Hand-over note after the visit to the school-kit supplier

The customer sells technical teaching kits to secondary schools and wants a servo robot arm kit: five powered axes, a gripper and a controller that lies beside the arm. Pupils build it, write code for it and move small blocks with it. They expect to sell 1,000 a year.

**What it must do**
- Reach at least 300 mm from the shoulder axis to the fingertips, jaws open or shut.
- Lift 50 g at full reach. Picks last a few seconds, through a 45-minute lesson.
- Grip blocks up to 30 mm wide.
- Swing at least 270 degrees about its base.
- Report the angle of every joint to the pupils' code. Pupils should see what drives each joint.
- Faulty code will jam the arm against the bench at full force. Our parts must not bend.

**Where it goes**
- Dry classrooms, 15 to 30 °C.
- Screwed to a wooden board from above with 3.5 mm screws. The foot must fit a 130 mm square.
- At most 1 kg with the controller, because kits are carried between rooms.
- 12 V from a 60 W mains adapter. One switch must cut the drives.

**What it must take**
- The course software runs on two plug-in modules. One is a computer, 40 mm square, with two double rows of 12 pins, 34.9 mm apart. The other is a microcontroller, 66.5 by 27 mm, with two rows of 20 pins, 22.9 mm apart. Pin pitch is 2.54 mm.
- Network, two USB ports, microphone, speaker and spare pins for sensors.

**Cost and making**
- Works cost of 450 euros, bought items included.
- Pupils have hand tools only: no press, no soldering.
- We are a sheet-metal and small-turning shop. Our brake can't fold a narrow channel deeper than 50 mm, and there is no money for moulds.

---

**What the shoulder has to lift**

The worst steady case is the arm held out level with 50 g in the jaws. The worst short case is a jam, when a drive pushes with its full stall torque and every piece between it and the fingertip must stay elastic.

Pupils should see what drives each joint, so I look first at servos that sit in the joints. A Dynamixel AX-12A weighs 54.6 g, stalls at 1.5 N m on 12 V and reports its angle over a shared three-wire bus. Plain hobby servos are cheaper but report nothing.

Beyond the shoulder hang four servos, at about 67, 187, 237 and 281 mm. They ask 0.0546 × 9.81 × 0.772 = 0.41 N m. Links and linkage with their screws, about 105 g at a mean of 200 mm, add 0.21. The payload adds 0.05 × 9.81 × 0.36 = 0.18. The total is about 0.80 N m, just over half of stall.

The servo's maker advises only a fifth of stall, 0.3 N m, for steady work. A second shoulder servo would still leave 0.40 N m on each, and would cost and weigh more. Moving the elbow servo down to the base would save only 0.04 N m and need a rod or belt. I keep one servo per joint, all six alike, so a level pose can be held only briefly.

| Drive | Needs, level with 50 g | Stall |
|---|---|---|
| Shoulder | 0.80 N m | 1.5 N m |
| Elbow | 0.5 N m | 1.5 N m |
| Wrist pitch | 0.2 N m | 1.5 N m |

Gravity hardly loads the base and roll drives, which mainly have to accelerate the arm. No joint needs a further reducer.

**Sharing out the reach**

From the wrist pitch axis to the tips is 136 mm with the jaws open, so the two links must give at least 164 mm. I take 80 and 120 mm. The servo maker's tail bracket takes up 41.5 mm of each, which leaves forks 38.5 and 78.5 mm deep. The short one folds in one piece. The long one is too deep for our brake, so it is two cheeks that meet on the bracket. Two equal 100 mm links would need 58.5 mm forks, and both would have to be split.

**Forks that survive a jam**

Each fork has one cheek on the servo's horn. The other turns on an acetal bush on the back of the case, so the servo is held on both sides. Only the horn cheek is driven, and the torque reaches the web by twisting the strip at the bend.

With the arm stretched and the fingertip jammed, about 1.34 N m arrives at the upper arm's web. With the arm bent it can be the full 1.5 N m, and the same holds for the forearm. In 2 mm aluminium 5052 a strip 11 mm wide would see 1,500 / (0.295 × 11 × 2²) = 116 N/mm² of shear at the surface, just over the yield of about 110. The horn cheeks of both long forks are therefore 16 mm wide, for 1,500 / (0.307 × 16 × 2²) = 76 N/mm². Sheet of 1.5 mm would still see about 130, so both forks are 2 mm. Their other cheeks aren't driven and stay 11 mm wide, or 7.5 at the upper arm's wire notch, because cables pass them. The first cable runs just inside the upper arm's horn cheek, so the shoulder's stored limit stops the arm 35 degrees below level, with about 1 mm between them as drawn. The wrist fork is 24 mm wide at its bend, and 1.5 mm is enough there: 1,500 / (0.32 × 24 × 1.5²) = 87 N/mm².

All are laser-cut, folded and black anodised. The four tail brackets are bought mouldings, since we can't pay for moulds.

**Keeping the tipping load off the base servo**

The same 0.80 N m tips the turret. Standing it on the servo's horn would be simplest, but the servo's output runs in a plastic bush. I put two thin ball bearings, 20 × 27 × 4 mm, under the turret. Their centres are 4 mm apart, so each takes about 0.80 / 0.004 = 200 N. The servo only turns the arm.

The outer rings sit in a turned stainless housing under the turret's floor, the inner rings on a turned aluminium hub. The hub stops 0.3 mm above the base plate, so the four base screws clamp the rings between its shoulder and a 1.5 mm shim. A rim on the hub centres the servo's horn. The servo is then screwed to the turret through loose holes, where it has settled.

The turret is a folded cradle of 1.5 mm aluminium, 49 mm deep against our brake's 50, that holds the base servo upright with its horn down and the shoulder servo on its side above. Below is a 2 mm steel plate, 115 mm across, with twelve 4 mm holes for the bench screws.

**Jaws that hardly turn as they close**

Fingers fixed straight to a pair of gears would swing through some 60 degrees. I make each finger the coupler of a four-bar linkage: a 30 mm toothed crank and a 25.5 mm guide link. Over the whole stroke the fingers turn only about 3 degrees. They stay toed in by 12 to 15 degrees, so a block is held by the tips.

One crank sits on the servo's horn and drives its twin one to one. If one jaw takes all the torque, the teeth carry 1.5 / 0.012 = 125 N, and a tooth root 2.9 mm thick sees about 200 N/mm². That is all the yield of the aluminium sheet, so cranks, links and fingers are 1.5 mm C45 steel, laser-cut, hardened and blackened.

At the advised 0.3 N m, nearly shut, each jaw presses with about 4 N. A 50 g block needs 0.8 N at a friction of 0.3.

Six pivots turn on tapped brass sleeves, on which the screw sets the end play and a nut locks it. The idler crank turns on a plain sleeve that its nut clamps tight.

**One chain of cables, one 60 W adapter**

Six bus cables run from the controller through each servo to the next. A clip on the base servo takes the pull of the first.

The plugs carry 3 A, while six stalled servos would ask 9 A. An electronic breaker on the carrier board, not in the model yet, limits the bus to 2.9 A, and the microcontroller lowers the torque limits before it trips. A pick at full reach asks about 2.4 A. With the bus at its 2.9 A limit and 2 A for the 5 V converter, the total is 4.9 A, or 59 W. Only motor starts, up to 30 ms long, may draw more. The toggle switch cuts the drives.

The carrier is a 70 × 90 mm board. Both modules plug in above it on 8.5 mm socket strips, and the jacks line its edges.

**Building it in a classroom**

We press the bearings and clinch the idler's stud before packing, and the boards come soldered. Pupils then work upwards:

1. Housing, base servo and shoulder servo onto the cradle, then the plate from below.
2. Each fork with the next servo, slid over the last one and screwed.
3. The gripper's bracket on the roll horn, then the gripper, built on its own, screwed to it.
4. Each servo's cables go in as it is mounted; last come the controller's plug and the angle limits stored in the servos.

A failed servo comes out by its screws and plugs; for the base servo, the plate and the shoulder servo come off first.

**Check against the brief**

- Reach 300 mm: met, 336 mm open and about 360 mm shut.
- 50 g at full reach: the torque is there nearly twice over. Heating through a lesson is to be tested at 30 °C, because shoulder and elbow exceed the advised steady load. If they overheat, they need stronger servos.
- 30 mm blocks: met, the tips open 35 mm.
- Base swing 270 degrees: to be tested. The stored limits allow 300, but the first cable must be shown to follow the whole swing, and to stay clear of the upper arm's horn cheek with the arm at its lowest.
- Angles reported, drives visible: met.
- No bending in a jam: met on paper for the forks in the arm's own plane. With the arm bent, the long forks reach 76 N/mm² at their bends, and the wrist fork 87, against a yield of about 110. The gripper isn't shown: rolled a quarter turn, its fingertips take up to 1.5 / 0.136 = 11 N flat, so fingers, cranks, guide links, palm plate and bracket must be worked out before release. A sideways jam, which also twists the forearm, a finger jammed on something wider than 30 mm, the bearings and the servos' plastic gears are still to be tested.
- Foot within 130 mm, 3.5 mm screws: met, 115 mm and 4 mm holes.
- Dry classrooms: met, with painted, blackened or stainless steel and sealed bearings.
- Mass 1 kg: met by estimate, 790 g.
- 12 V and a switch: provided for; the carrier's circuit is still to be drawn and tested. 60 W: 59 W by the sum above, but starts may ask 2 × 2.9 + 2 = 7.8 A, or 94 W, for 30 ms. The microcontroller must therefore start the motors one after another, and the adapter is to be tested with motors starting.
- Modules and ports: provided for; the modules' pin functions must be checked on real ones before boards are ordered.
- Hand tools only: met for the pupils.
- 450 euros: not costed; quotes and shop hours must be added up. One servo type, bought brackets, cut sheet and no moulds serve it.

Weak spots still open: there are no brakes, so the arm sinks when switched off. There is no separate stop button, and the joints have stored limits instead of hard stops. The gripper hangs on the roll servo's own plastic bush. The customer must be asked about the first two. Faulty code can overwrite the limits, so they need locking, and the bush's load needs a sum.

design.py (build123d, millimetres) builds the pieces and their assembly, and ends with product, the parts list, where each made piece names the folder of its shop programs. Its other words: bodies: what moves as one, the first standing still; joins: how the copies of a body hold; joints: a tree, each at 0 in the pose drawn; loops: pins that close a linkage; couples: gears, screws, belts and cables; cables: drawn only; order: each copy with the way it comes from, and how far; show: about six seconds of the product at work; stands: false if it is held, hung or bolted down; mounted: what a wall, door or bench holds; beside: lies by the product; yearly: how many are made in a year; spec: the ratings, loads, sizes and flows of such a product; drives: what moves each axis; tools: tool points with their payload. Part 1 of 2:

FILE: design.py
"""Five-axis teaching arm with a linkage gripper, on six bus servos, and its controller."""

from math import acos, atan2, cos, degrees, hypot, radians, sin, sqrt, tan

from build123d import *


BASE_TURN = 34  # the plate's sides against the arm's plane
SHOULDER_ANGLE = 64  # upper arm above level, leaning back
ELBOW_ANGLE = 113.5  # from straight
PITCH_ANGLE = 65  # from straight
ROLL_ANGLE = 45
CRANK_ANGLE = 33  # gripper cranks, from straight out

# Links, axis to axis
SHOULDER_HEIGHT = 72
UPPER_ARM = 80
FOREARM = 120
WRIST_DROP = 21  # pitch axis to the roll servo's back

# Sheet, and the holes in it
SHEET = 1.5
LINK_SHEET = 2  # the horn spacer, and the two long forks, whose webs take the servos' stall torque in torsion
BEND_R = 1.5
BEND_OUT = BEND_R + SHEET
M2, M3 = 2, 3
M2_CLOSE, M2_HOLE, M2_LOOSE, M3_HOLE = 2.2, 2.4, 2.8, 3.2
M2_NUT_AF, M2_NUT_H, M3_NUT_AF, M3_NUT_H, M3_LOCK_NUT_H = 4, 1.6, 5.5, 2.4, 4
M2_SHORT, M2_LONG, BASE_SCREW, HOUSING_SCREW, PIVOT_SCREW, IDLER_SCREW, CLIP_SCREW = 6, 8, 16, 4, 10, 10, 6
SUNK_HEAD, SUNK_DEPTH = 4.5, 0.5  # ISO 10642 M2, and how far it lies under the face

# Servo (Dynamixel AX-12A): output along +z, tail along +x
NOSE, NOSE_R, BODY_END, LOBE_END = 11.2, 4.2, 35.5, 38.4
BODY_HALF, LUG_HALF = 12.3, 15.9
FACE, RAISED, HORN_FACE = 16, 19, 21
FLANGE, LUG_DEPTH, LUG_WIDTH, LOBE_WIDTH, NUT_SLOT = 1.5, 4.5, 7, 5.8, 4.1
ROW_Y = 13.5
ROW_X = [6.5 + 8 * k for k in range(4)]
TAIL_X, TAIL_Y = 36, 8
RAISED_END, RAISED_HALF = 32, 11
HORN_D, HORN_BACK, HORN_CIRCLE, HORN_WELL, HORN_WELL_DEPTH = 22, 16.3, 16, 7, 2.5
BOSS_D, BOSS_WELL, BOSS_WELL_DEPTH, INSERT_D, INSERT_LENGTH = 10, 6.2, 0.8, 4.4, 6
PAD_X, PAD_Y = (26, 32), (3.5, 9.5)
SOCKET_X, SOCKET_Y, SOCKET_SUNK = 15.3, 5, 0.5
CASE_SCREWS = [(x, side * y) for x, y in ((-8.2, 9.3), (32.6, 10)) for side in (1, -1)]
CASE_SCREW_SEAT, CASE_SCREW_D, CASE_SCREW_LENGTH = 14.6, 1.6, 24
SEAM = 12

# Bus plug and socket (Molex Mini-SPOX 5264 and 5267)
BUS_PITCH, BUS_WIDTH, BUS_HEIGHT, BUS_WALL, BUS_DEPTH, PLUG_HEAD, WIRE_D = 2.5, 4.9, 6, 0.8, 5, 3.5, 1.4

# Tail bracket (the servo maker's frame FP04-F3), in the servo's coordinates
BRACKET_BACK, BRACKET_FLOOR, BRACKET_RIM = 41.5, 38.5, 36.5
BRACKET_HALF, BRACKET_INSIDE, EAR_TOP, EAR_TIP, EAR_SEAT = 12.3, 11, 18.5, 32.3, 17.5
TONGUE_X, TONGUE_END, GUIDE_NOTCH = (34.6, 39.6), -2.2, 3.2  # the cable guide between two ears
WEB_HOLE = 8  # four screws on a 16 mm square
NUT_SEAT, NUT_POCKET = 40, M2_NUT_AF - 0.05  # the nuts are pushed in, and stay
CENTRE_HOLE = 8

# Base
PLATE_SIDE, PLATE_CIRCLE, PLATE_T = 115, 136, 2
BENCH_HOLE, BENCH_ROW, BENCH_PITCH = 4, 50, 20

# Slewing ring: two ball bearings 6704 in a bright housing. They take the arm's weight and tipping moment, and the base servo only turns it.
HOUSING_D, HOUSING_CHAMFER = 32, 1.5
BEARING_BORE, BEARING_D, BEARING_W, BEARING_CHAMFER = 20, 27, 4, 0.2
INNER_RING_D, OUTER_RING_BORE, SEAL_SUNK = 22.4, 25.2, 0.3
SHIM_D, SHIM_T = 24, 1.5  # between the plate and the inner rings
SEAT_D, SEAT_DEPTH, LIP_BORE, LIP, LEAD_IN = BEARING_D - 0.01, 2 * BEARING_W + 0.1, 25.6, 0.8, 0.3  # M7; lip and cradle floor shut the outer rings in
HOUSING_EARS = [(x, y) for x in (-14.5, 14.5) for y in (-9.5, 9.5)]
HOUSING_EAR_R, HOUSING_EAR_T, HOUSING_BLEND = 2.5, 2.5, 4
HOUSING_HEIGHT = LIP + SEAT_DEPTH
HUB_SEAT_D, HUB_HEIGHT, HUB_PILOT_D, HUB_PILOT, HUB_WELL_D, HUB_WELL = BEARING_BORE + 0.01, 11, 8, 1.5, 8, 4  # k5
HUB_SHOULDER, HUB_STEP, HUB_GAP = SHIM_T + 2 * BEARING_W, 0.5, 0.3  # it ends short of the plate, so that the base screws clamp the inner rings
HUB_RIM_D, HUB_RIM, HUB_RECESS_D = 24.4, 1, HORN_D + 0.1  # centres the servo's horn
BEARING_Z = PLATE_T + SHIM_T
BASE_SERVO_Z = PLATE_T + HUB_HEIGHT + HORN_FACE

# Cradle
FLOOR_Z, CRADLE_HALF = BEARING_Z + SEAT_DEPTH, FACE + 0.1
CRADLE_FRONT, CRADLE_FRONT_TOP, CRADLE_TOP, CRADLE_BAR_TOP, CRADLE_BAR_END = -17.5, 54.5, 60.8, 57.5, 42
WINDOW_X, WINDOW_BOTTOM, WINDOW_TOP = 1, 17.5, 50.5
BACK_HALF, BACK_TOP = 12.5, 84
WALL_SLOT, DRIVER_HOLE = 3, 5
CLIP_WIDTH, CLIP_BAND, CLIP_BORE, CLIP_REACH = 9, 0.7, 3, 7.5  # grips the feed cable, on the base servo's idle boss

# Forks: the eye at the origin, the link along +x
EYE_R, STRIP_HALF, HORN_STRIP_HALF, EYE_BLEND = 10.5, 5.5, 8, 6  # a long fork's horn cheek is the wider, as it alone is driven
WEB_HALF, WEB_SHOULDER, WEB_NECK, FORK_GAP = 11, 14.5, 17.5, 0.6
FAR_CHEEK = -20
WRIST_EYE_R, WRIST_FLOOR = 11, (-25.5, -1.5)
SOCKET_WINDOW = (7, 21)
WIRE_RELIEF_AT, WIRE_RELIEF_R = (16, -7), 5  # in the upper arm's far cheek, for the wires of the shoulder's plug
WASHER_D, WASHER_T, WASHER_BORE, COLLAR_D, COLLAR, FAR_EYE_HOLE = 12, 0.8, 8.1, 10, 2.1, 10.2
BUSH_D, BUSH_LENGTH, BUSH_FLANGE_D, BUSH_FLANGE, BUSH_NOSE_D, BUSH_NOSE = 8, 3.3, 11, 1.5, 6, 0.6

# Gripper, about its centre line; the fingers point along -y
MODULE, TEETH, PRESSURE_ANGLE, BACKLASH = 2, 12, 20, 0.2
PITCH_R = MODULE * TEETH / 2
TIP_R, ROOT_R = 13.5, 10.2  # stub teeth
DRIVE_TEETH, IDLER_TEETH = (190, 220, 250), (175, 205, 235, 265)  # degrees from the crank's arm
CRANK, GUIDE, COUPLER = 30, 25.5, 30
GUIDE_PIVOT = (4, -29)
CRANK_WIDTH, GUIDE_WIDTH, LINK_END_R, SIGHT_HOLE, SIGHT_HOLE_AT = 6.4, 5, 3.4, 3, 12.7
FINGER_KNEE, FINGER_WIDTH, JAW_WIDTH, JAW_LENGTH, JAW_PAD, JAW_REACH, JAW_TOOTH = 12, 6.8, 4.4, 30, 8, 5.5, 2
SLEEVE_D, SLEEVE_FLANGE_D, SLEEVE_FLANGE, SLEEVE_LENGTH, SLEEVE_HOLE = 4.2, 2 * LINK_END_R, 0.5, 1.85, 4.4
THRUST_D, THRUST_T, PIVOT_PLAY = 7, 0.5, 0.04  # left with the nut locked: a pivot's screw is backed off about a fifth of a turn from tight, as locking takes up the slack of its thread
PIVOT_STACK = SLEEVE_FLANGE + SHEET + THRUST_T + PIVOT_PLAY
STUD_SLEEVE_BORE, STUD_PLAY, M3_WASHER_D, M3_WASHER_T = 3.1, 0.2, 7, 0.5
STUD_SLEEVE_LENGTH = SLEEVE_FLANGE + SHEET + STUD_PLAY
HAND_DROP, HAND_SHIFT = 23, 2  # gripper servo below the roll horn, and off its axis
HAND_WEB, HAND_WEB_END, HAND_PLATE_END, HAND_PLATE_HALF = (-10.5, 13.5), 12, 26.5, 15.8
PALM_END, PALM_TIP, PALM_TIP_HALF = 22, -33, 7.5
SPACER_D, STUD_LENGTH = 4, 10
PALM_SCREWS = [(ROW_X[0], ROW_Y), (ROW_X[1], ROW_Y), (ROW_X[3], ROW_Y), (ROW_X[1], -ROW_Y)]  # clear of teeth and cranks
HAND_SCREWS = [(ROW_X[k], side * ROW_Y) for k in (0, 2) for side in (1, -1)] + [(TAIL_X, TAIL_Y)]
CRANK_OPEN, CRANK_SHUT = 0, 64  # the tips meet at 61 degrees; the rest takes up the play of teeth and pivots

# Controller: the carrier's front left corner is the origin, its sockets' mouths face -y
CARRIER_AT, CARRIER_TURN = (13, -103), -51.5
CARRIER, CARRIER_CORNER, BOARD_T, LEG = (70, 90), 2, 1.6, 1.8
FOOT_D, FOOT_H, FEET = 8, 3, [(13.5, 18.3), (56.5, 18.3), (17, 79.5), (53, 79.5)]  # they keep the solder legs off the bench
GRID, STRIP_H, PIN, PIN_HOLE, LUG_HOLE, SHELL_HOLE, PEG_HOLE = 2.54, 8.5, 0.64, 1, 1.6, 2.3, 3.25
MODULE_Z = STRIP_H + GRID
COMPUTER_AT, COMPUTER_SIDE, COMPUTER_ROWS = (36, 37), 40, 17.45
MICRO_AT, MICRO_SIZE, MICRO_ROWS = (36, 73.6), (66.5, 27), 4.5 * GRID
NETWORK_JACK, USB_SOCKET, AUDIO_JACK, POWER_JACK, TOGGLE = (16, 21.3, 13.3), (13.4, 17.2, 15.3), (6, 12, 5), (9, 14, 10.9), (12.7, 9, 8.5)
TOGGLE_BUSH, TOGGLE_AXIS, TOGGLE_LEVER, TOGGLE_THROW = 7.5, 5.5, 10.5, 20
ANTENNA_AT, SHIELD = (12.5, 17), 0.3
LAMP, LAMP_X, LAMP_Z = (2.6, 0.5, 2), 4.9, 1.4
BATTERY_DEPTH, BATTERY_TAIL = 8, 2.5

CUT = Mode.SUBTRACT
UP = (Align.CENTER, Align.CENTER, Align.MIN)
DOWN = (Align.CENTER, Align.CENTER, Align.MAX)
FLIP = Rot(180, 0, 0)


def pin_grid(columns, rows, pitch=GRID):
    """Pins row by row, as (x, y, hole)."""
    return [((c - (columns - 1) / 2) * pitch, ((rows - 1) / 2 - r) * pitch, PIN_HOLE) for r in range(rows) for c in range(columns)]


def bus_pins(poles):
    return pin_grid(poles, 1, BUS_PITCH)


# Solder legs, as (x, y, hole); a socket with a mouth has its origin under the mouth
NETWORK_PINS = ([((k - 3.5) * GRID / 2, 17.26 + GRID * (k % 2), PIN_HOLE) for k in range(8)] + [(x, 6, PIN_HOLE) for x in (-6.625, -4.085, 4.085, 6.625)]
                + [(x, 13.95, LUG_HOLE) for x in (-7.745, 7.745)] + [(x, 10.9, PEG_HOLE) for x in (-5.715, 5.715)])  # HR911105A: signals, lamps, shield, pegs
USB_PINS = [(x, y, PIN_HOLE) for y in (15.61, 12.99) for x in (-3.5, -1, 1, 3.5)] + [(x, y, SHELL_HOLE) for y in (10.28, 15.96) for x in (-6.57, 6.57)]  # stacked USB-A
AUDIO_PINS = [(0, y, PIN_HOLE) for y in (10.5, 7, 3.5)]
POWER_PINS = [(0, 12.7, 2.6), (0, 6.7, 2.6), (4.7, 9.7, 2.6)]  # centre, sleeve, and the contact that a plug opens
BATTERY_PINS = [(x, BATTERY_DEPTH + BATTERY_TAIL / 2, 0) for x in (-BUS_PITCH / 2, BUS_PITCH / 2)] + [(x, 3, 0) for x in (-3, 3)]  # on the surface, so nothing unfused lies under the board
TOGGLE_PINS = [(x, 6.5, 1.8) for x in (-4.7, 0, 4.7)]
MICRO_USB_PINS = [(x, 4.4, PIN_HOLE) for x in (-1.3, 1.3)] + [(x, 2.3, PIN_HOLE) for x in (-3.1, 3.1)]

# Where they stand on the carrier: x, y, turn, legs
SOCKETS = {
    "network": (28, -4.7, 0, NETWORK_PINS),
    "usb": (61.3, -3, 0, USB_PINS),
    "microphone": (41.6, -0.5, 0, AUDIO_PINS),
    "speaker": (49.1, -0.5, 0, AUDIO_PINS),
    "left strip": (5.3, 37.6, 0, pin_grid(3, 17)),
    "right strip": (65, 37.6, 0, pin_grid(3, 17)),
    "computer left": (COMPUTER_AT[0] - COMPUTER_ROWS, COMPUTER_AT[1], 0, pin_grid(2, 12)),
    "computer right": (COMPUTER_AT[0] + COMPUTER_ROWS, COMPUTER_AT[1], 0, pin_grid(2, 12)),
    "micro front": (MICRO_AT[0], MICRO_AT[1] - MICRO_ROWS, 0, pin_grid(20, 1)),
    "micro rear": (MICRO_AT[0], MICRO_AT[1] + MICRO_ROWS, 0, pin_grid(20, 1)),
    "power": (73, 70.2, 90, POWER_PINS),
    "battery": (70, 80, 90, BATTERY_PINS),
    "toggle": (4.5, 72.5, -90, TOGGLE_PINS),
    "bus": (12, 8.6, 180, bus_pins(3)),
    "rs485": (12.5, 2.6, 180, bus_pins(4)),
    "micro usb": (-0.5, 8.3, -90, MICRO_USB_PINS),
}


def both(half):
    return (-half, half)


def polar(r, angle):
    return (r * cos(radians(angle)), r * sin(radians(angle)))


def block(x, y, z, mode=Mode.ADD):
    """A box between three pairs of coordinates, in the part that is being built."""
    with Locations(tuple(sum(span) / 2 for span in (x, y, z))):
        Box(*(abs(b - a) for a, b in (x, y, z)), mode=mode)


def corners(sketch, *points):
    """The vertices of a sketch that lie nearest to these points."""
    return [sketch.vertices().sort_by_distance(p)[0] for p in points]


def horn_holes(start=0):
    return [polar(HORN_CIRCLE / 2, start + 90 * k) for k in range(4)]


def web_holes():
    return [(a, b) for a in both(WEB_HOLE) for b in both(WEB_HOLE)]


def finger_pivots(crank_angle):
    """The four-bar on the +x side: where the crank and the guide link hold the finger."""
    ax, ay = polar(CRANK, -crank_angle)
    ax += PITCH_R
    gx, gy = GUIDE_PIVOT
    span = hypot(ax - gx, ay - gy)
    guide_angle = degrees(atan2(ay - gy, ax - gx) - acos((span**2 + GUIDE**2 - COUPLER**2) / (2 * span * GUIDE)))
    bx, by = polar(GUIDE, guide_angle)
    return (ax, ay), (gx + bx, gy + by), guide_angle


# ---------------------------------------------------------------- made pieces


def make_base_plate():
    with BuildPart() as plate:
        with BuildSketch() as outline:
            Rectangle(PLATE_SIDE, PLATE_SIDE)
            Circle(PLATE_CIRCLE / 2, mode=Mode.INTERSECT)
            fillet(outline.vertices(), 8)
            with PolarLocations(BENCH_ROW, 4), GridLocations(1, BENCH_PITCH, 1, 3):
                Circle(BENCH_HOLE / 2, mode=CUT)
            Circle(HUB_PILOT_D / 2 + 0.2, mode=CUT)
        extrude(amount=PLATE_T)
        with Locations([Pos(*p) * FLIP for p in horn_holes()]):
            CounterSinkHole(M2_HOLE / 2, SUNK_HEAD / 2 + SUNK_DEPTH, counter_sink_angle=90)
    return plate.part


def hub_profile():
    """The hub's outside as (radius, height) above the plate, from the pilot up to the rim."""
    pilot, seat, shoulder, rim, c = HUB_PILOT_D / 2, HUB_SEAT_D / 2, INNER_RING_D / 2, HUB_RIM_D / 2, LEAD_IN
    return [(pilot - c, -HUB_PILOT), (pilot, c - HUB_PILOT), (pilot, HUB_GAP), (seat - c, HUB_GAP), (seat, HUB_GAP + c), (seat, HUB_SHOULDER),
            (shoulder, HUB_SHOULDER), (shoulder, HUB_SHOULDER + HUB_STEP), (rim, HUB_SHOULDER + HUB_STEP), (rim, HUB_HEIGHT + HUB_RIM)]


def hub_recess():
    """The hub's inside as (radius, height), from the rim down to the well."""
    recess, well, top = HUB_RECESS_D / 2, HUB_WELL_D / 2, HUB_HEIGHT + HUB_RIM
    return [(recess + LEAD_IN, top), (recess, top - LEAD_IN), (recess, HUB_HEIGHT), (well, HUB_HEIGHT), (well, HUB_HEIGHT - HUB_WELL), (0, HUB_HEIGHT - HUB_WELL - well / tan(radians(59)))]


def make_hub():
    """Carries the inner rings under its shoulder, and the base servo's horn in its rim"""
    with BuildPart() as hub:
        with BuildSketch(Plane.XZ):
            Polygon((0, -HUB_PILOT), *hub_profile(), *hub_recess(), align=None)
        revolve(axis=Axis.Z)
        with Locations(horn_holes()):
            Hole(M2_CLOSE / 2)
    return hub.part


def housing_bore():
    """The housing's inside as (radius, height), from its top face at z = 0 down through the lip."""
    seat, lip = SEAT_D / 2, LIP_BORE / 2
    return [(seat + LEAD_IN, 0), (seat, -LEAD_IN), (seat, -SEAT_DEPTH), (lip, -SEAT_DEPTH), (lip, -HOUSING_HEIGHT)]


def housing_flange():
    """Four ears that lie under the cradle's floor"""
    x, y = (v + HOUSING_EAR_R for v in HOUSING_EARS[-1])
    with BuildSketch() as flange:
        RectangleRounded(2 * x, 2 * y, HOUSING_EAR_R)
        Circle(HOUSING_D / 2)
        fillet(corners(flange, *[(u, v) for u in both(sqrt(HOUSING_D**2 / 4 - y**2)) for v in both(y)]), HOUSING_BLEND)
    return flange.sketch


def make_bearing_housing():
    """The bright ring under the cradle: it holds both outer rings over their whole width."""
    with BuildPart() as housing:
        Cylinder(HOUSING_D / 2, HOUSING_HEIGHT, align=DOWN)
        chamfer(housing.edges().group_by(Axis.Z)[0], HOUSING_CHAMFER)
        extrude(housing_flange(), amount=-HOUSING_EAR_T)
        with BuildSketch(Plane.XZ):
            Polygon((0, 0), *housing_bore(), (0, -HOUSING_HEIGHT), align=None)
        revolve(axis=Axis.Z, mode=CUT)
        with Locations(HOUSING_EARS):
            Hole(M2 / 2)  # tapped
    return housing.part


def make_cradle(drilled=True):
    """Floor, two windowed walls and a back wall, bent from one blank; two holes for a driver are drilled afterwards. Slots and loose holes take up the scatter of the bends."""
    back, wall = BRACKET_BACK + SHEET, CRADLE_HALF + SHEET
    floor_end, bend_top = back - BEND_OUT, FLOOR_Z + BEND_OUT
    with BuildPart() as cradle:
        with BuildSketch(Plane.YZ):
            with Locations((0, FLOOR_Z + BACK_TOP)):
                RectangleRounded(2 * wall, 2 * BACK_TOP, BEND_OUT)
                RectangleRounded(2 * CRADLE_HALF, 2 * (BACK_TOP - SHEET), BEND_R, mode=CUT)
        extrude(amount=back, both=True)
        with BuildSketch(Plane.XZ) as side:
            front_top, ridge = (CRADLE_FRONT, CRADLE_FRONT_TOP), [(RAISED_END, CRADLE_TOP), (2, CRADLE_TOP)]
            bar_end = [(CRADLE_BAR_END, WINDOW_TOP), (CRADLE_BAR_END, CRADLE_BAR_TOP)]
            window = [(floor_end, WINDOW_BOTTOM), (WINDOW_X, WINDOW_BOTTOM), (WINDOW_X, WINDOW_TOP)]
            Polygon((CRADLE_FRONT, FLOOR_Z), (floor_end, FLOOR_Z), *window, *bar_end, (RAISED_END + 2.5, CRADLE_BAR_TOP), *ridge, front_top, align=None)
            fillet(corners(side, front_top), 4)
            fillet(corners(side, window[0], *bar_end, *ridge), 2)
            fillet(corners(side, *window[1:]), 0.8)
        extrude(amount=wall, both=True, mode=Mode.INTERSECT)
        with BuildSketch(Plane.XZ):
            with Locations((floor_end, bend_top)):
                Circle(BEND_OUT)
                Circle(BEND_R, mode=CUT)
                Rectangle(BEND_OUT, BEND_OUT, align=(Align.MIN, Align.MAX), mode=Mode.INTERSECT)
        extrude(amount=BACK_HALF, both=True)
        with BuildSketch(Plane.YZ.offset(BRACKET_BACK)) as rear:  # joins the two tail brackets
            with Locations((0, bend_top)):
                Rectangle(2 * BACK_HALF, BACK_TOP - bend_top, align=(Align.CENTER, Align.MIN))
            fillet(rear.vertices().group_by(Axis.Y)[-1], 2)
            with Locations((0, BASE_SERVO_Z), (0, SHOULDER_HEIGHT)), Locations(web_holes()):
                Circle(M2_LOOSE / 2, mode=CUT)
        extrude(amount=SHEET)
        with BuildSketch(Plane.XZ):
            with Locations([(x, SHOULDER_HEIGHT - ROW_Y) for x in ROW_X]):
                SlotOverall(WALL_SLOT, M2_HOLE)
        extrude(amount=wall, both=True, mode=CUT)
        with BuildSketch(Plane.XY.offset(FLOOR_Z)):
            Circle(LIP_BORE / 2)  # the floor covers the outer ring only
            with Locations(HOUSING_EARS):
                Circle(M2_HOLE / 2)
            if drilled:
                with Locations([(TAIL_X, y) for y in both(TAIL_Y)]):
                    Circle(DRIVER_HOLE / 2)
        extrude(amount=SHEET, mode=CUT)
    return cradle.part


def fork_section(length, sheet):
    """The U that straddles a servo, with the outside of its web at x = length."""
    with BuildSketch(Plane.XZ) as section:
        with Locations((0, (HORN_FACE + FAR_CHEEK) / 2)):
            RectangleRounded(2 * length, HORN_FACE - FAR_CHEEK + 2 * sheet, 2 * sheet)
            RectangleRounded(2 * (length - sheet), HORN_FACE - FAR_CHEEK, sheet, mode=CUT)
    return section.sketch


def horn_pattern(start=0, hole=M2_CLOSE):
    """Four M2 holes on the horn's 16 mm circle, round a hole for its centre screw."""
    with BuildSketch() as pattern:
        Circle(CENTRE_HOLE / 2)
        with Locations(horn_holes(start)):
            Circle(hole / 2)
    return pattern.sketch


def fork_cheek(length, half):
    with BuildSketch() as cheek:
        Circle(EYE_R)
        Rectangle(length, 2 * half, align=(Align.MIN, Align.CENTER))
        fillet(corners(cheek, *[(sqrt(EYE_R**2 - half**2), y) for y in both(half)]), EYE_BLEND)
    return cheek.sketch


def make_fork(link):
    length = link - BRACKET_BACK
    flare = [(WEB_HALF, -WEB_SHOULDER), (WEB_HALF, WEB_SHOULDER), (STRIP_HALF, WEB_NECK), (-STRIP_HALF, WEB_NECK)]
    with BuildPart() as fork:
        extrude(fork_section(length, LINK_SHEET), amount=EYE_R + 1, both=True)
        with BuildPart(mode=Mode.INTERSECT):
            for half, side in ((HORN_STRIP_HALF, 1), (STRIP_HALF, -1)):
                extrude(fork_cheek(length, half), amount=side * (HORN_FACE + LINK_SHEET))
        with BuildSketch(Plane.YZ.offset(length - LINK_SHEET)) as web:  # nearly as wide as the tail bracket, and nearly up to the bends
            Polygon(*flare, *[(-y, -z) for y, z in flare], align=None)
            fillet([corner for corner in web.vertices() if abs(corner.X) > STRIP_HALF + 1], 3)
        extrude(amount=LINK_SHEET)
        with BuildSketch(Plane.YZ.offset(length - LINK_SHEET)):
            with Locations(web_holes()):
                Circle(M2_HOLE / 2)
        extrude(amount=LINK_SHEET, mode=CUT)
        extrude(horn_pattern(hole=M2_HOLE), amount=HORN_FACE + LINK_SHEET, mode=CUT)
        Cylinder(FAR_EYE_HOLE / 2, LINK_SHEET - FAR_CHEEK, align=DOWN, mode=CUT)
    return fork.part


def make_upper_arm_fork():
    """Leaning right back, its far cheek passes over the shoulder's plug, and is cut away round the wires."""
    with BuildPart() as fork:
        add(make_fork(UPPER_ARM))
        with BuildSketch(Plane.XY.offset(FAR_CHEEK)), Locations(WIRE_RELIEF_AT):
            Circle(WIRE_RELIEF_R)
        extrude(amount=-LINK_SHEET, mode=CUT)
        fillet(fork.edges(Select.LAST).filter_by(Axis.Z).filter_by(lambda edge: edge.center().Y < 0.1 - STRIP_HALF), 2)
    return fork.part


def make_forearm_cheek(keep):
    """The forearm is too deep a U for the brake: its two halves meet on the tail bracket"""
    with BuildPart() as cheek:
        add(make_fork(FOREARM))
        split(bisect_by=Plane.XY.offset(FORK_GAP / 2 if keep == Keep.TOP else -FORK_GAP / 2), keep=keep)
    return cheek.part


def make_forearm_horn_cheek():
    return make_forearm_cheek(Keep.TOP)


def make_forearm_idler_cheek():
    return make_forearm_cheek(Keep.BOTTOM)


def make_wrist_fork():
    """Triangular cheeks on the pitch axis; the floor lies on the roll servo's back."""
    outer, inner = WRIST_FLOOR
    heel = (WRIST_DROP - BEND_OUT - 0.5, outer)
    touch = polar(WRIST_EYE_R, degrees(atan2(heel[1], heel[0]) - acos(WRIST_EYE_R / hypot(*heel))))
    with BuildPart() as fork:
        extrude(fork_section(WRIST_DROP, SHEET), amount=-outer + 1, both=True)
        with BuildSketch() as cheek:
            Circle(WRIST_EYE_R)
            Polygon(touch, heel, (WRIST_DROP, outer), (WRIST_DROP, inner), (0, inner), align=None)
            fillet(corners(cheek, (WRIST_EYE_R, inner)), EYE_BLEND)
        extrude(amount=HORN_FACE + SHEET, both=True, mode=Mode.INTERSECT)
        with BuildSketch(Plane.YZ.offset(WRIST_DROP - SHEET)):
            Circle(BOSS_D / 2 + 1)
            with Locations((-SOCKET_X, 0)):
                RectangleRounded(*SOCKET_WINDOW, 0.8)
            with Locations([(-x, y) for x in ROW_X[:3] for y in both(ROW_Y)]):
                Circle(M2_HOLE / 2)
        extrude(amount=SHEET, mode=CUT)
        extrude(horn_pattern(hole=M2_HOLE), amount=HORN_FACE + SHEET, mode=CUT)
        Cylinder(FAR_EYE_HOLE / 2, SHEET - FAR_CHEEK, align=DOWN, mode=CUT)
    return fork.part


def make_horn_spacer():
    with BuildPart() as spacer:
        Cylinder(HORN_D / 2, LINK_SHEET, align=UP)
        extrude(horn_pattern(hole=M2_HOLE), amount=LINK_SHEET, mode=CUT)
    return spacer.part


def make_gripper_bracket():
    """An angle: its web hangs on the roll horn, its plate carries the gripper servo by the back."""
    inside = -HAND_SHIFT - FACE
    bend = (inside + BEND_R, LINK_SHEET + BEND_OUT)
    near, far = HAND_WEB
    top, bottom, left = HAND_DROP - HAND_PLATE_HALF, HAND_DROP + HAND_PLATE_HALF, -PITCH_R - 0.5
    with BuildPart() as bracket:
        with BuildSketch(Plane.XY.offset(LINK_SHEET)) as web:
            with Locations((near, bend[0])):
                Rectangle(far - near, HAND_WEB_END - bend[0], align=Align.MIN)
            fillet(web.vertices().group_by(Axis.Y)[-1], 4)
            add(horn_pattern(), mode=CUT)
        extrude(amount=SHEET)
        with BuildSketch(Plane.YZ.offset(near)):
            with Locations(bend):
                Circle(BEND_OUT)
                Circle(BEND_R, mode=CUT)
                Rectangle(BEND_OUT, BEND_OUT, align=Align.MAX, mode=Mode.INTERSECT)
        extrude(amount=far - near)
        with BuildSketch(Plane.XZ.offset(-inside)) as plate:
            rounded = [(HAND_PLATE_END, top), (HAND_PLATE_END, bottom), (left, bottom)]
            Polygon((near, bend[1]), (far, bend[1]), (far, top), *rounded, (left, HAND_DROP), (near, HAND_DROP), align=None)
            fillet(corners(plate, *rounded), 4)
            fillet(corners(plate, (far, top)), 1.5)
            with Locations((-PITCH_R, HAND_DROP)):  # the servo's axis
                Circle(BOSS_D / 2 + 1, mode=CUT)
                with Locations((SOCKET_X, 0)):
                    RectangleRounded(*SOCKET_WINDOW, 0.8, mode=CUT)
                with Locations([(sum(PAD_X) / 2, y) for y in both(sum(PAD_Y) / 2)]):
                    RectangleRounded(PAD_X[1] - PAD_X[0] + 0.8, PAD_Y[1] - PAD_Y[0] + 0.8, 0.5, mode=CUT)
                with Locations([(x, y) for x in ROW_X for y in both(ROW_Y)] + [(TAIL_X, -TAIL_Y)]):
                    Circle(M2_CLOSE / 2, mode=CUT)
        extrude(amount=SHEET)
    return bracket.part


def make_palm_plate():
    """Lies on the gripper servo's front, and carries the idler crank and both guide links."""
    tip = [(-PALM_TIP_HALF, PALM_TIP), (PALM_TIP_HALF, PALM_TIP)]
    rounded = [(PALM_END, -FACE), (PALM_END, FACE), (3 - PITCH_R, FACE)]
    with BuildPart() as palm:
        with BuildSketch() as outline:
            Polygon((-PITCH_R, -FACE), *tip, (PITCH_R, -FACE), *rounded, (3 - PITCH_R, 0), (-PITCH_R, 0), align=None)
            fillet(corners(outline, *tip, (PITCH_R, -FACE), *rounded), 3)
            with Locations((-PITCH_R, 0)):
                Circle(HORN_D / 2 + 0.5, mode=CUT)
                with Locations(PALM_SCREWS):
                    Circle(M2_HOLE / 2, mode=CUT)
            with Locations([(x, GUIDE_PIVOT[1]) for x in both(GUIDE_PIVOT[0])]):
                Circle(M3_HOLE / 2, mode=CUT)
            with Locations((PITCH_R, 0)):
                Circle(M3 / 2, mode=CUT)  # for the clinch stud
        extrude(amount=SHEET)
    return palm.part


def tooth():
    """One involute tooth about +x; each flank is the arc through base, pitch and tip circle."""
    base_r = PITCH_R * cos(radians(PRESSURE_ANGLE))
    involute = lambda r: degrees(tan(acos(base_r / r)) - acos(base_r / r))
    half = lambda r: 90 / TEETH - degrees(BACKLASH / 4 / PITCH_R) + involute(PITCH_R) - involute(r)
    with BuildSketch() as shape:
        with BuildLine():
            for side in (1, -1):
                flank = [polar(r, side * half(r)) for r in (base_r, PITCH_R, TIP_R)]
                Line((0, 0), flank[0])
                ThreePointArc(*flank)
            Line(polar(TIP_R, half(TIP_R)), polar(TIP_R, -half(TIP_R)))
        make_face()
    return shape.sketch


def crank_outline(teeth):
    with BuildSketch() as outline:
        Circle(ROOT_R)
        Rectangle(CRANK, CRANK_WIDTH, align=(Align.MIN, Align.CENTER))
        with Locations((CRANK, 0)):
            Circle(LINK_END_R)
        fillet(corners(outline, *[(ROOT_R, y) for y in both(CRANK_WIDTH / 2)]), 3)
        with Locations([Rot(0, 0, angle) for angle in teeth]):
            add(tooth())
        with Locations((CRANK, 0)):
            Circle(SLEEVE_HOLE / 2, mode=CUT)
        with Locations((SIGHT_HOLE_AT, 0)):
            Circle(SIGHT_HOLE / 2, mode=CUT)
    return outline.sketch


def make_drive_crank():
    with BuildPart() as crank:
        extrude(crank_outline(DRIVE_TEETH), amount=SHEET)
        extrude(horn_pattern(DRIVE_TEETH[0]), amount=SHEET, mode=CUT)  # one screw lies under the first tooth, one under the arm, the others under the plain rim
    return crank.part


def make_idler_crank():
    with BuildPart() as crank:
        extrude(crank_outline(IDLER_TEETH), amount=SHEET)
        Hole(SLEEVE_HOLE / 2)
    return crank.part


def make_guide_link():
    with BuildPart() as link:
        with BuildSketch():
            Rectangle(GUIDE, GUIDE_WIDTH, align=(Align.MIN, Align.CENTER))
            with Locations((0, 0), (GUIDE, 0)):
                Circle(LINK_END_R)
                Circle(SLEEVE_HOLE / 2, mode=CUT)
        extrude(amount=SHEET)
    return link.part


def make_finger():
    """The guide link's pivot is the origin; the jaw points along -y and bites toward -x."""
    root = JAW_PAD - JAW_LENGTH
    teeth = [(-JAW_REACH + 0.8 * (k % 2), root - k * JAW_TOOTH / 2) for k in range(round(2 * JAW_PAD / JAW_TOOTH) + 1)]
    top = polar(COUPLER, 90 - FINGER_KNEE)
    with BuildPart() as finger:
        with BuildSketch() as outline:
            Polygon((-JAW_WIDTH / 2, 0), (-JAW_WIDTH / 2, root + 3), *teeth, (JAW_WIDTH / 2, -JAW_LENGTH), (JAW_WIDTH / 2, 0), align=None)
            fillet(corners(outline, (JAW_WIDTH / 2, -JAW_LENGTH)), 4)
            SlotCenterPoint((top[0] / 2, top[1] / 2), top, FINGER_WIDTH)
            fillet(corners(outline, *[(x, -FINGER_WIDTH / 2) for x in both(JAW_WIDTH / 2)]), 8)
            with Locations((0, 0), top):
                Circle(M3_HOLE / 2, mode=CUT)
        extrude(amount=SHEET)
    return finger.part


def sleeve_profile(length=SLEEVE_LENGTH):
    """(radius, height) from the small end to the flange's back at z = 0."""
    return [(SLEEVE_D / 2, length), (SLEEVE_D / 2, SLEEVE_FLANGE), (SLEEVE_FLANGE_D / 2, SLEEVE_FLANGE), (SLEEVE_FLANGE_D / 2, 0)]


def make_turned(profile, bore):
    with BuildPart() as turned:
        with BuildSketch(Plane.XZ):
            Polygon(*profile, (bore / 2, profile[-1][1]), (bore / 2, profile[0][1]), align=None)
        revolve(axis=Axis.Z)
    return turned.part


def make_pivot_sleeve():
    """A link turns on it. It is tapped and shorter than the link: the screw sets the end play, and the nut locks screw and sleeve together"""
    return make_turned(sleeve_profile(), M3)


def make_stud_sleeve():
    """The idler crank turns on it. It is plain and longer than the crank is thick: the nut clamps it to the palm plate, through a steel washer"""
    return make_turned(sleeve_profile(STUD_SLEEVE_LENGTH), STUD_SLEEVE_BORE)


def make_carrier_board():
    with BuildPart() as board:
        with BuildSketch():
            RectangleRounded(*CARRIER, CARRIER_CORNER, align=Align.MIN)
            legs = [((Pos(x, y) * Rot(0, 0, turn) * Pos(u, v)).position, hole) for x, y, turn, pins in SOCKETS.values() for u, v, hole in pins if hole]
            for size in {hole for _, hole in legs}:
                with Locations([at for at, hole in legs if hole == size]):
                    Circle(size / 2, mode=CUT)
        extrude(amount=BOARD_T)
    return board.part


# ---------------------------------------------------------------- the servo, a bought unit, and the fittings that are sold with it


def make_servo_case():
    back = -FACE + SOCKET_SUNK + BUS_HEIGHT
    with BuildPart() as lugs:  # one flange, with a nut slot behind each hole
        block((ROW_X[0] - LUG_WIDTH / 2, ROW_X[-1] + LUG_WIDTH / 2), (BODY_HALF - 1.5, LUG_HALF - 1), (FACE - FLANGE, FACE))
        with BuildSketch(Plane.YZ.offset(ROW_X[0])):
            Polygon((BODY_HALF - 1, FACE), (BODY_HALF - 1, FACE - LUG_DEPTH), (LUG_HALF - 1.5, FACE - LUG_DEPTH), (LUG_HALF, FACE - LUG_DEPTH + 1.5), (LUG_HALF, FACE), align=None)
        lug = extrude(amount=LUG_WIDTH / 2, both=True, mode=Mode.PRIVATE)
        with Locations([(x - ROW_X[0], 0) for x in ROW_X]):
            add(lug)
        with BuildSketch(Plane.YZ.offset(ROW_X[0] - LUG_WIDTH / 2)):  # buttress at the head of the row
            Polygon((BODY_HALF - 1.5, FACE), (BODY_HALF - 1.5, FACE - LUG_DEPTH), (BODY_HALF + 0.3, FACE - LUG_DEPTH), (ROW_Y + 0.7, FACE - FLANGE), (ROW_Y + 0.7, FACE), align=None)
        extrude(amount=-FLANGE)
        with BuildSketch(Plane.XY.offset(FACE)) as lobe:
            with Locations((LOBE_END, TAIL_Y)):
                Rectangle(LUG_DEPTH, LOBE_WIDTH, align=(Align.MAX, Align.CENTER))
            fillet(lobe.vertices().group_by(Axis.X)[-1], 2)
        extrude(amount=-LUG_DEPTH)
        with BuildSketch(Plane.XZ):
            with Locations((LOBE_END, FACE)):
                Rectangle(0.6, 0.6, rotation=45)
        extrude(amount=-LUG_HALF, mode=CUT)
    with BuildPart() as slots:
        for x in ROW_X:
            block((x - NUT_SLOT / 2, x + NUT_SLOT / 2), (ROW_Y - 2.4, FACE), (FACE - LUG_DEPTH - 0.5, FACE - FLANGE))
        block((TAIL_X - 2.4, LOBE_END), (TAIL_Y - NUT_SLOT / 2, TAIL_Y + NUT_SLOT / 2), (FACE - LUG_DEPTH - 0.5, FACE - FLANGE))
        with Locations([(x, ROW_Y, FACE) for x in ROW_X] + [(TAIL_X, TAIL_Y, FACE)]):
            Cylinder(M2_CLOSE / 2, FLANGE, align=DOWN)
        with Locations([((a + b) / 2, ROW_Y - 0.3, FACE) for a, b in zip(ROW_X, ROW_X[1:])]):  # dimples between the holes
            Cylinder(0.9, 0.5, align=DOWN)
    for quarter in (lugs, slots):
        quarter.part = quarter.part + quarter.part.mirror(Plane.XZ)
        quarter.part = quarter.part + quarter.part.mirror(Plane.XY)
    with BuildPart() as case:
        with BuildSketch() as plan:
            with Locations((-NOSE, 0)):
                Rectangle(NOSE + BODY_END, 2 * BODY_HALF, align=(Align.MIN, Align.CENTER))
            fillet(plan.vertices().group_by(Axis.X)[0], NOSE_R)
            fillet(plan.vertices().group_by(Axis.X)[-1], 1.5)
        extrude(amount=FACE, both=True)
        chamfer(case.edges().group_by(Axis.Z)[0], 1.2)
        chamfer(case.edges().group_by(Axis.Z)[-1], 0.4)
        for z in both(SEAM):  # seams of the front, middle and rear case
            with BuildSketch(Plane.XY.offset(z)):
                add(plan.sketch)
                offset(plan.sketch, -0.2, mode=CUT)
            extrude(amount=0.15, both=True, mode=CUT)
        add(lugs.part)
        add(slots.part, mode=CUT)
        with BuildSketch(Plane.XY.offset(FACE)) as front:  # gear cover
            Rectangle(RAISED_END, 2 * RAISED_HALF, align=(Align.MIN, Align.CENTER))
            chamfer(front.vertices().group_by(Axis.X)[-1], 2.5)
        extrude(amount=RAISED - FACE)
        chamfer(case.edges().group_by(Axis.Z)[-1], 0.8)
        with Locations((0, 0, FACE)):
            Cylinder(HORN_D / 2 + 0.5, RAISED - FACE, align=UP, mode=CUT)
            Cylinder(HORN_WELL / 2 + 0.55, 4, align=DOWN, mode=CUT)  # the output's bearing
        block((17, 26.5), both(8), (RAISED - 0.4, RAISED), CUT)  # label recess
        with Locations([(x, y, FACE) for x, y in CASE_SCREWS]):
            CounterBoreHole(CASE_SCREW_D / 2, 1.9, FACE - CASE_SCREW_SEAT, FACE - CASE_SCREW_SEAT + CASE_SCREW_LENGTH)
        with Locations((0, 0, -FACE)):  # idler boss
            Cylinder(BOSS_D / 2, RAISED - FACE, align=DOWN)
        with Locations((0, 0, -RAISED)):
            Cylinder(BOSS_WELL / 2, BOSS_WELL_DEPTH, align=UP, mode=CUT)
            Cylinder(INSERT_D / 2, BOSS_WELL_DEPTH + INSERT_LENGTH, align=UP, mode=CUT)
            Cylinder(M3_HOLE / 2, BOSS_WELL_DEPTH + INSERT_LENGTH + 1, align=UP, mode=CUT)
        for sign in (1, -1):
            block(PAD_X, [sign * y for y in PAD_Y], (-RAISED, -FACE))
        block((SOCKET_X - BUS_WIDTH / 2, SOCKET_X + BUS_WIDTH / 2), both(SOCKET_Y + bus_length(3) / 2), (-FACE, back), CUT)
        with Locations([(-8.3, y, -FACE) for y in both(6.4)]):
            Cylinder(0.9, 3, align=UP, mode=CUT)
        block((-NOSE, -BOSS_D / 2 - 1), both(1), (-FACE, -FACE + 0.3), CUT)  # lamp window
        block((-NOSE, -NOSE + 0.2), both(3), (-10.5, -5), CUT)  # address label recess
        block((-NOSE, -NOSE + 0.2), both(0.15), (SEAM, FACE), CUT)  # parting line of the front case
        block((BODY_END - 0.2, BODY_END), both(4), both(9), CUT)  # serial label recess
    return case.part


def make_servo_horn():
    with BuildPart() as horn:
        with Locations((0, 0, HORN_FACE)):
            Cylinder(HORN_D / 2, HORN_FACE - HORN_BACK, align=DOWN)
            chamfer(horn.edges().group_by(Axis.Z)[-1], 0.4)
            Cylinder(HORN_WELL / 2 + 0.5, HORN_FACE - FACE + 3.9, align=DOWN)
            CounterBoreHole(M3 / 2, HORN_WELL / 2, HORN_WELL_DEPTH, HORN_WELL_DEPTH + 5)
        with Locations(horn_holes()):
            Hole(M2 / 2)
    return horn.part


def make_tail_bracket():
    """Grey saddle on a servo's tail: four ears, a cable guide between each two, and four nut pockets in its floor."""
    half = [(BRACKET_BACK, BRACKET_HALF), (TAIL_X - 0.5, BRACKET_HALF), (EAR_TIP, TAIL_Y + 1.7), (EAR_TIP, TAIL_Y - 1.7), (TONGUE_X[0], TAIL_Y - 4)]
    with BuildPart() as bracket:
        with BuildSketch():
            Polygon(*half, *[(x, -y) for x, y in reversed(half)], align=None)
        extrude(amount=EAR_TOP, both=True)
        chamfer(bracket.edges().filter_by(Axis.Z, reverse=True), 0.4)
        with BuildSketch(Plane.XZ) as gap:
            Polygon((BRACKET_FLOOR, -FACE), (BRACKET_FLOOR, FACE), (EAR_TIP + 1, FACE), (EAR_TIP, FACE + 0.3), (EAR_TIP, -FACE - 0.3), (EAR_TIP + 1, -FACE), align=None)
            fillet(gap.vertices().group_by(Axis.X)[-1], 0.6)
        saddle = extrude(amount=BRACKET_HALF, both=True, mode=Mode.PRIVATE)
        with BuildPart(mode=CUT):
            add(saddle)
            for y in ((BRACKET_INSIDE, BRACKET_HALF), (-BRACKET_INSIDE, -BRACKET_HALF)):
                block((BRACKET_RIM, BRACKET_FLOOR), y, both(EAR_TOP), CUT)  # leaves the rims
        with BuildSketch(Plane.XZ), Locations([(BRACKET_BACK, z) for z in both(EAR_TOP)]):
            Rectangle(2.1, 2.1, rotation=45)
        extrude(amount=BRACKET_HALF, both=True, mode=CUT)
        for sign in (1, -1):
            with BuildSketch(Plane.XY.offset(sign * FACE)):  # frees the guide's tongue from the lower ear
                tongue = [(TONGUE_X[1], GUIDE_NOTCH), (TONGUE_X[1], 0.5), (TONGUE_X[1] - 1.3, TONGUE_END), (TONGUE_X[0] + 0.8, TONGUE_END), (TONGUE_X[0], TONGUE_END + 1.4)]
                Polygon((BRACKET_BACK, GUIDE_NOTCH), *tongue, (TONGUE_X[0], TONGUE_END - 1.8), (TONGUE_X[0] + 0.8, -GUIDE_NOTCH), (BRACKET_BACK, -GUIDE_NOTCH), align=None)
            extrude(amount=sign * (EAR_TOP - FACE), mode=CUT)
            block((BRACKET_RIM, BRACKET_BACK), both(GUIDE_NOTCH), (sign * (FACE - 2), sign * FACE), CUT)
            with Locations([Plane((TAIL_X, y, sign * EAR_TOP), z_dir=(0, 0, sign)) for y in both(TAIL_Y)]):
                CounterBoreHole(M2_HOLE / 2, 2.3, EAR_TOP - EAR_SEAT, EAR_TOP - FACE)
        with BuildSketch(Plane.YZ.offset(BRACKET_FLOOR)):
            Circle(CENTRE_HOLE / 2)
            with Locations(web_holes()):
                Circle(M2_CLOSE / 2)
        extrude(amount=BRACKET_BACK - BRACKET_FLOOR, mode=CUT)
        with BuildSketch(Plane.YZ.offset(BRACKET_FLOOR)):
            with Locations(web_holes()):
                RegularPolygon(NUT_POCKET / 2, 6, major_radius=False, rotation=30)
        extrude(amount=NUT_SEAT - BRACKET_FLOOR, mode=CUT)
    return bracket.part


def make_idler_bush():
    """A fork's far eye turns on it; z = 0 bears on the servo's boss"""
    nose, journal, flange = BUSH_NOSE_D / 2, BUSH_D / 2, BUSH_FLANGE_D / 2
    return make_turned([(nose, -BUSH_NOSE), (nose, 0), (journal - LEAD_IN, 0), (journal, LEAD_IN), (journal, BUSH_LENGTH), (flange, BUSH_LENGTH), (flange, BUSH_LENGTH + BUSH_FLANGE)], M3_HOLE)


def make_idler_washer():
    """Its collar lines a fork's far eye, and keeps it in place while the fork goes on"""
    collar = COLLAR_D / 2
    return make_turned([(WASHER_D / 2, -WASHER_T), (WASHER_D / 2, 0), (collar, 0), (collar, COLLAR - LEAD_IN), (collar - LEAD_IN, COLLAR)], WASHER_BORE)


# ---------------------------------------------------------------- standard parts


def make_pan_screw(d, length, head, height):
    """ISO 7045, cross recess."""
    with BuildPart() as screw:
        with BuildSketch(Plane.XZ):
            with BuildLine():
                Polyline((head * 0.3, height), (0, height), (0, -length), (d / 2, -length), (d / 2, 0), (head / 2, 0), (head / 2, height * 0.45))
                RadiusArc((head / 2, height * 0.45), (head * 0.3, height), -head * 0.4)
            make_face()
        revolve(axis=Axis.Z)
        with Locations((0, 0, height), Pos(0, 0, height) * Rot(0, 0, 90)):
            Box(head * 0.55, head * 0.14, height * 0.6, align=DOWN, mode=CUT)
    return screw.part


def make_sunk_screw():
    """ISO 10642 M2."""
    with BuildPart() as screw:
        Cylinder(M2 / 2, BASE_SCREW, align=DOWN)
        Cone(M2 / 2, SUNK_HEAD / 2, (SUNK_HEAD - M2) / 2, align=DOWN)
        with BuildSketch():
            RegularPolygon(0.65, 6, major_radius=False)
        extrude(amount=-0.8, mode=CUT)
    return screw.part


def make_nut(d, flats, height):
    """ISO 4032."""
    with BuildPart() as nut:
        with BuildSketch():
            RegularPolygon(flats / 2, 6, major_radius=False)
            Circle(d / 2, mode=CUT)
        extrude(amount=height)
    return nut.part


def make_lock_nut():
    """ISO 10511 M3."""
    with BuildPart() as nut:
        add(make_nut(M3, M3_NUT_AF, M3_NUT_H))
        Cylinder(M3_NUT_AF / 2 - 0.15, M3_LOCK_NUT_H, align=UP)
        fillet(nut.edges().group_by(Axis.Z)[-1], 0.5)
        Hole(M3 / 2)
    return nut.part


def make_ring(outside, bore, height):
    with BuildPart() as ring:
        Cylinder(outside / 2, height, align=UP)
        if bore:
            Hole(bore / 2)
    return ring.part


def make_inner_ring():
    with BuildPart() as ring:
        add(make_ring(INNER_RING_D, BEARING_BORE, BEARING_W))
        chamfer(ring.edges().filter_by(GeomType.CIRCLE).group_by(SortBy.RADIUS)[0], BEARING_CHAMFER)
    return ring.part


def make_outer_ring():
    """With its balls and both seals."""
    with BuildPart() as ring:
        Cylinder(BEARING_D / 2, BEARING_W, align=UP)
        chamfer(ring.edges().filter_by(GeomType.CIRCLE), BEARING_CHAMFER)
        with Locations((0, 0, 0), (0, 0, BEARING_W)):
            Cylinder(OUTER_RING_BORE / 2, 2 * SEAL_SUNK, mode=CUT)
        Hole(INNER_RING_D / 2 + 0.05)
    return ring.part


def make_cable_clip():
    """A P-clip, drawn shut; the origin is under its screw, and the wires run along x."""
    loop = CLIP_BORE / 2 + CLIP_BAND
    with BuildPart() as clip:
        with BuildSketch(Plane.YZ):
            with Locations((-CLIP_REACH, 0)):
                Rectangle(CLIP_REACH + BOSS_D / 2, 2 * CLIP_BAND, align=Align.MIN)
            with Locations((-CLIP_REACH, loop)):
                Circle(loop)
                Circle(CLIP_BORE / 2, mode=CUT)
        extrude(amount=CLIP_WIDTH / 2, both=True)
        Hole(M3_HOLE / 2)
    return clip.part


def make_foot():
    with BuildPart() as foot:
        Cone(0.42 * FOOT_D, FOOT_D / 2, FOOT_H, align=DOWN)
    return foot.part


# ---------------------------------------------------------------- plugs, sockets and modules, all bought


def solder_legs(pins):
    """Adds the legs that reach through a board; a hole of 0 is a pad on its surface."""
    for size in {hole for _, _, hole in pins if hole}:
        with Locations([(x, y) for x, y, hole in pins if hole == size]):
            Box(PIN * size, PIN * size, BOARD_T + LEG, align=DOWN)


def bus_length(poles):
    return (poles - 1) * BUS_PITCH + BUS_WIDTH


def make_bus_socket(poles, legs=True):
    with BuildPart() as socket:
        Box(bus_length(poles), BUS_WIDTH, BUS_HEIGHT, align=UP)
        with Locations((0, 0, BUS_HEIGHT)):
            Box(bus_length(poles) - 2 * BUS_WALL, BUS_WIDTH - 2 * BUS_WALL, BUS_DEPTH, align=DOWN, mode=CUT)
        block(both(BUS_PITCH * (poles - 1) / 2), (-BUS_WIDTH / 2, 0), (BUS_HEIGHT - 3, BUS_HEIGHT), CUT)  # key slot
        with Locations([(x, y, BUS_HEIGHT - BUS_DEPTH) for x, y, _ in bus_pins(poles)]):
            Cylinder(0.45, 3.5, align=UP)
        if legs:
            solder_legs(bus_pins(poles))
    return socket.part

def make_servo_sockets():
    """The servo's two sockets, end to end."""
    with BuildPart() as sockets:
        with Locations([(x, 0) for x in both(SOCKET_Y)]):
            add(make_bus_socket(3, legs=False))
        Box(BUS_WALL, BUS_WIDTH, BUS_HEIGHT, align=UP)
    return sockets.part


def make_bus_plug():
    """In its socket's coordinates."""
    wires = [(x, y) for x, y, _ in bus_pins(3)]
    with BuildPart() as plug:
        with Locations((0, 0, BUS_HEIGHT)):
            Box(bus_length(3) - 2 * BUS_WALL, BUS_WIDTH - 2 * BUS_WALL, BUS_DEPTH, align=DOWN)
            Box(bus_length(3) - 0.3, BUS_WIDTH - 1, PLUG_HEAD, align=UP)
        block(both(BUS_PITCH - 0.1), (0.4 - BUS_WIDTH / 2, 0), (BUS_HEIGHT - 2.8, BUS_HEIGHT))  # key
        with Locations((0, 0, BUS_HEIGHT - BUS_DEPTH)), Locations(wires):
            Cylinder(0.45, 3.7, align=UP, mode=CUT)
        with Locations((0, 0, BUS_HEIGHT + PLUG_HEAD)), Locations(wires):
            Box(1.7, 1.7, 2, align=DOWN, mode=CUT)
    return plug.part


def make_socket_strip(columns, rows, mouth=PIN - 0.04):
    pins = pin_grid(columns, rows)
    with BuildPart() as strip:
        Box(columns * GRID, rows * GRID, STRIP_H, align=UP)
        with Locations([(x, y, STRIP_H) for x, y, _ in pins]):
            Box(mouth, mouth, 6.2, align=DOWN, mode=CUT)
        solder_legs(pins)
    return strip.part


def shielded(size, shield):
    """Adds a socket's steel shield, which is open below, or the moulding that fills it."""
    width, depth, height = size
    if shield:
        block(both(width / 2), (0, depth), (0, height))
    block(both(width / 2 - SHIELD), (SHIELD, depth - SHIELD), (0, height - SHIELD), CUT if shield else Mode.ADD)


def make_network_jack(shield=False):
    """RJ45, latch down."""
    width, depth, height = NETWORK_JACK
    with BuildPart() as jack:
        shielded(NETWORK_JACK, shield)
        block(both(5.95), (0, 14), (4.3, 11.3), CUT)
        block(both(3.1), (0, 14), (1.3, 4.3), CUT)
        with Locations([(x, 0, LAMP_Z) for x in both(LAMP_X)]):
            Box(*LAMP, align=(Align.CENTER, Align.MIN, Align.MIN), mode=CUT)
        if shield:
            for sign in (1, -1):
                block((sign * width / 2, sign * (width / 2 + SHIELD)), (6, depth - 2), (height - 2, height))  # the top's lap over the side
        else:
            solder_legs(NETWORK_PINS)
    return jack.part


def make_network_lamp():
    with BuildPart() as lamp:
        Box(*LAMP, align=(Align.CENTER, Align.MIN, Align.MIN))
    return lamp.part


def make_usb_socket(shield=False):
    """Two USB-A mouths of 12.5 x 5.12, one above the other."""
    width, depth, height = USB_SOCKET
    with BuildPart() as socket:
        shielded(USB_SOCKET, shield)
        for z in (1, 9.5):
            block(both(6.25), (0, 9), (z, z + 5.12), CUT)
            if shield:
                block(both(width / 2), (1.5, 7), (z + 1.7, z + 3.3), CUT)  # side springs
                for sign in (1, -1):
                    block((sign * 6.4, sign * 7.2), (-0.5, 0), (z + 0.6, z + 4.5))  # flared lips
            else:
                block(both(5.55), (0.6, 9), (z + 2.6, z + 4.45))
        if shield:
            for x in both(3):
                block((x - 0.8, x + 0.8), (2, 8.5), (height - 1, height), CUT)  # top springs
            block(both(5.5), (-0.8, 0), (0.6, 0.9))  # lower lip
            block(both(3), (depth - 4, depth), (height, height + SHIELD))  # the back's lap over the top
            block(both(width / 2), (9.5, 12), (7, 8.2), CUT)  # lances that hold the moulding
        else:
            solder_legs(USB_PINS)
    return socket.part


def make_audio_jack():
    """For a 3.5 mm plug."""
    width, depth, height = AUDIO_JACK
    with BuildPart() as jack:
        block(both(width / 2), (0, depth), (0, height))
        with Locations(Plane.XZ), Locations((0, height / 2)):
            Cylinder(height / 2 - 0.1, 2.5, align=UP)
            Cylinder(1.8, 2 * (depth - 1), mode=CUT)
        solder_legs(AUDIO_PINS)
    return jack.part


def make_audio_contacts():
    """Two sprung strips over the jack's top."""
    width, _, height = AUDIO_JACK
    with BuildPart() as contacts:
        for _, y, _ in AUDIO_PINS[1:]:
            block(both(width / 2 + SHIELD), (y - 0.9, y + 0.9), (height / 2, height + SHIELD))
        block(both(width / 2), (0, AUDIO_JACK[1]), (0, height), CUT)
        block(both(0.5), (AUDIO_PINS[2][1], AUDIO_PINS[1][1]), (height, height + SHIELD))
    return contacts.part


def make_power_jack():
    """For a 5.5 x 2.1 barrel plug."""
    width, depth, height = POWER_JACK
    with BuildPart() as jack:
        block(both(width / 2), (3.5, depth), (0, height - 0.5))
        fillet(jack.edges().filter_by(Axis.Y).group_by(Axis.Z)[-1], 4)
        block(both(width / 2), (0, 3.5), (0, height))
        with Locations(Plane.XZ), Locations((0, 6.3)):
            Cylinder(3.1, 10, align=DOWN, mode=CUT)
            with Locations((0, 0, -1.5)):
                Cylinder(1, 9, align=DOWN)
        solder_legs(POWER_PINS)
    return jack.part


def make_battery_socket():
    with BuildPart() as socket:
        block(both(bus_length(2) / 2), (0, BATTERY_DEPTH), (0, BUS_HEIGHT))
        block(both(bus_length(2) / 2 - BUS_WALL), (0, BUS_DEPTH), (BUS_WALL, BUS_HEIGHT - BUS_WALL), CUT)
        with Locations([(x, y) for x, y, _ in BATTERY_PINS[:2]]):
            Box(PIN, BATTERY_TAIL, PIN, align=UP)
    return socket.part


def make_toggle_body():
    width, depth, height = TOGGLE
    with BuildPart() as body:
        block(both(width / 2), (0, depth), (0, height))
        with Locations(Plane.XZ), Locations((0, TOGGLE_AXIS)):
            Cylinder(2.9, TOGGLE_BUSH, align=UP)
            with Locations((0, 0, TOGGLE_BUSH)):
                Cylinder(2.3, 2, align=DOWN, mode=CUT)
                with Locations((0, 0, -2)):
                    Sphere(1.8, mode=CUT)
        solder_legs(TOGGLE_PINS)
    return body.part


def make_toggle_lever():
    with BuildPart() as lever:
        Sphere(1.75)
        Cone(1, 1.4, TOGGLE_LEVER - 1.5, align=UP)
        with Locations((0, 0, TOGGLE_LEVER - 1.5)):
            Sphere(1.45)
    return lever.part


def make_micro_usb(legs=False):
    with BuildPart() as socket:
        block(both(3.75), (0, 5.4), (0, 2.6))
        chamfer(socket.edges().filter_by(Axis.Y).group_by(Axis.Z)[-1], 0.4)
        block(both(3.45), (0, 3.6), (0.35, 2.2), CUT)
        block(both(2.5), (0.8, 3.6), (1.2, 1.8))
        if legs:
            solder_legs(MICRO_USB_PINS)
    return socket.part


def make_module_board(size, holes, hole_d, pins):
    """A module's board; z = 0 is its top."""
    with BuildPart() as board:
        with BuildSketch():
            RectangleRounded(*size, 2)
            with Locations(holes):
                Circle(hole_d / 2, mode=CUT)
            with Locations(pins):
                Rectangle(PIN, PIN, mode=CUT)
        extrude(amount=-BOARD_T)
    return board.part


def make_header(columns, rows):
    """The moulding of a pin header; its pins are a piece of their own."""
    with BuildPart() as header:
        Box(columns * GRID, rows * GRID, GRID, align=UP)
        with Locations([p[:2] for p in pin_grid(columns, rows)]):
            Box(PIN, PIN, GRID, align=UP, mode=CUT)
    return header.part


def make_pins(places, low, high):
    with BuildPart() as pins:
        with Locations([(x, y, low) for x, y in places]):
            Box(PIN, PIN, high - low, align=UP)
    return pins.part


def make_block(length, width, height):
    with BuildPart() as part:
        Box(length, width, height, align=UP)
        chamfer(part.edges().group_by(Axis.Z)[-1], 0.15)
    return part.part


def make_card_cage():
    """For a microSD card."""
    with BuildPart() as cage:
        Box(13.4, 14, 1.8, align=UP)
        block(both(5.6), (-5, 7), (0.4, 1.4), CUT)
        block(both(5.6), (5, 7), (0.4, 1.8), CUT)
        with Locations((0, -2.5, 1.8)), GridLocations(1.1, 1, 8, 1):
            Box(0.6, 2, 0.4, align=DOWN, mode=CUT)
    return cage.part


def make_capacitor(height):
    with BuildPart() as can:
        Cylinder(3.15, height, align=UP)
        fillet(can.edges().group_by(Axis.Z)[-1], 0.5)
        with Locations((0, 0, 1.6)):
            Torus(3.3, 0.4, mode=CUT)  # the crimp round its seal
    return can.part


def make_antenna_part(points, d):
    """A length of the antenna, swept through points."""
    with BuildPart() as part:
        with BuildLine():
            path = Spline(*points)
        with BuildSketch(Plane(path @ 0, z_dir=path % 0)):
            Circle(d / 2)
        sweep()
    return part.part
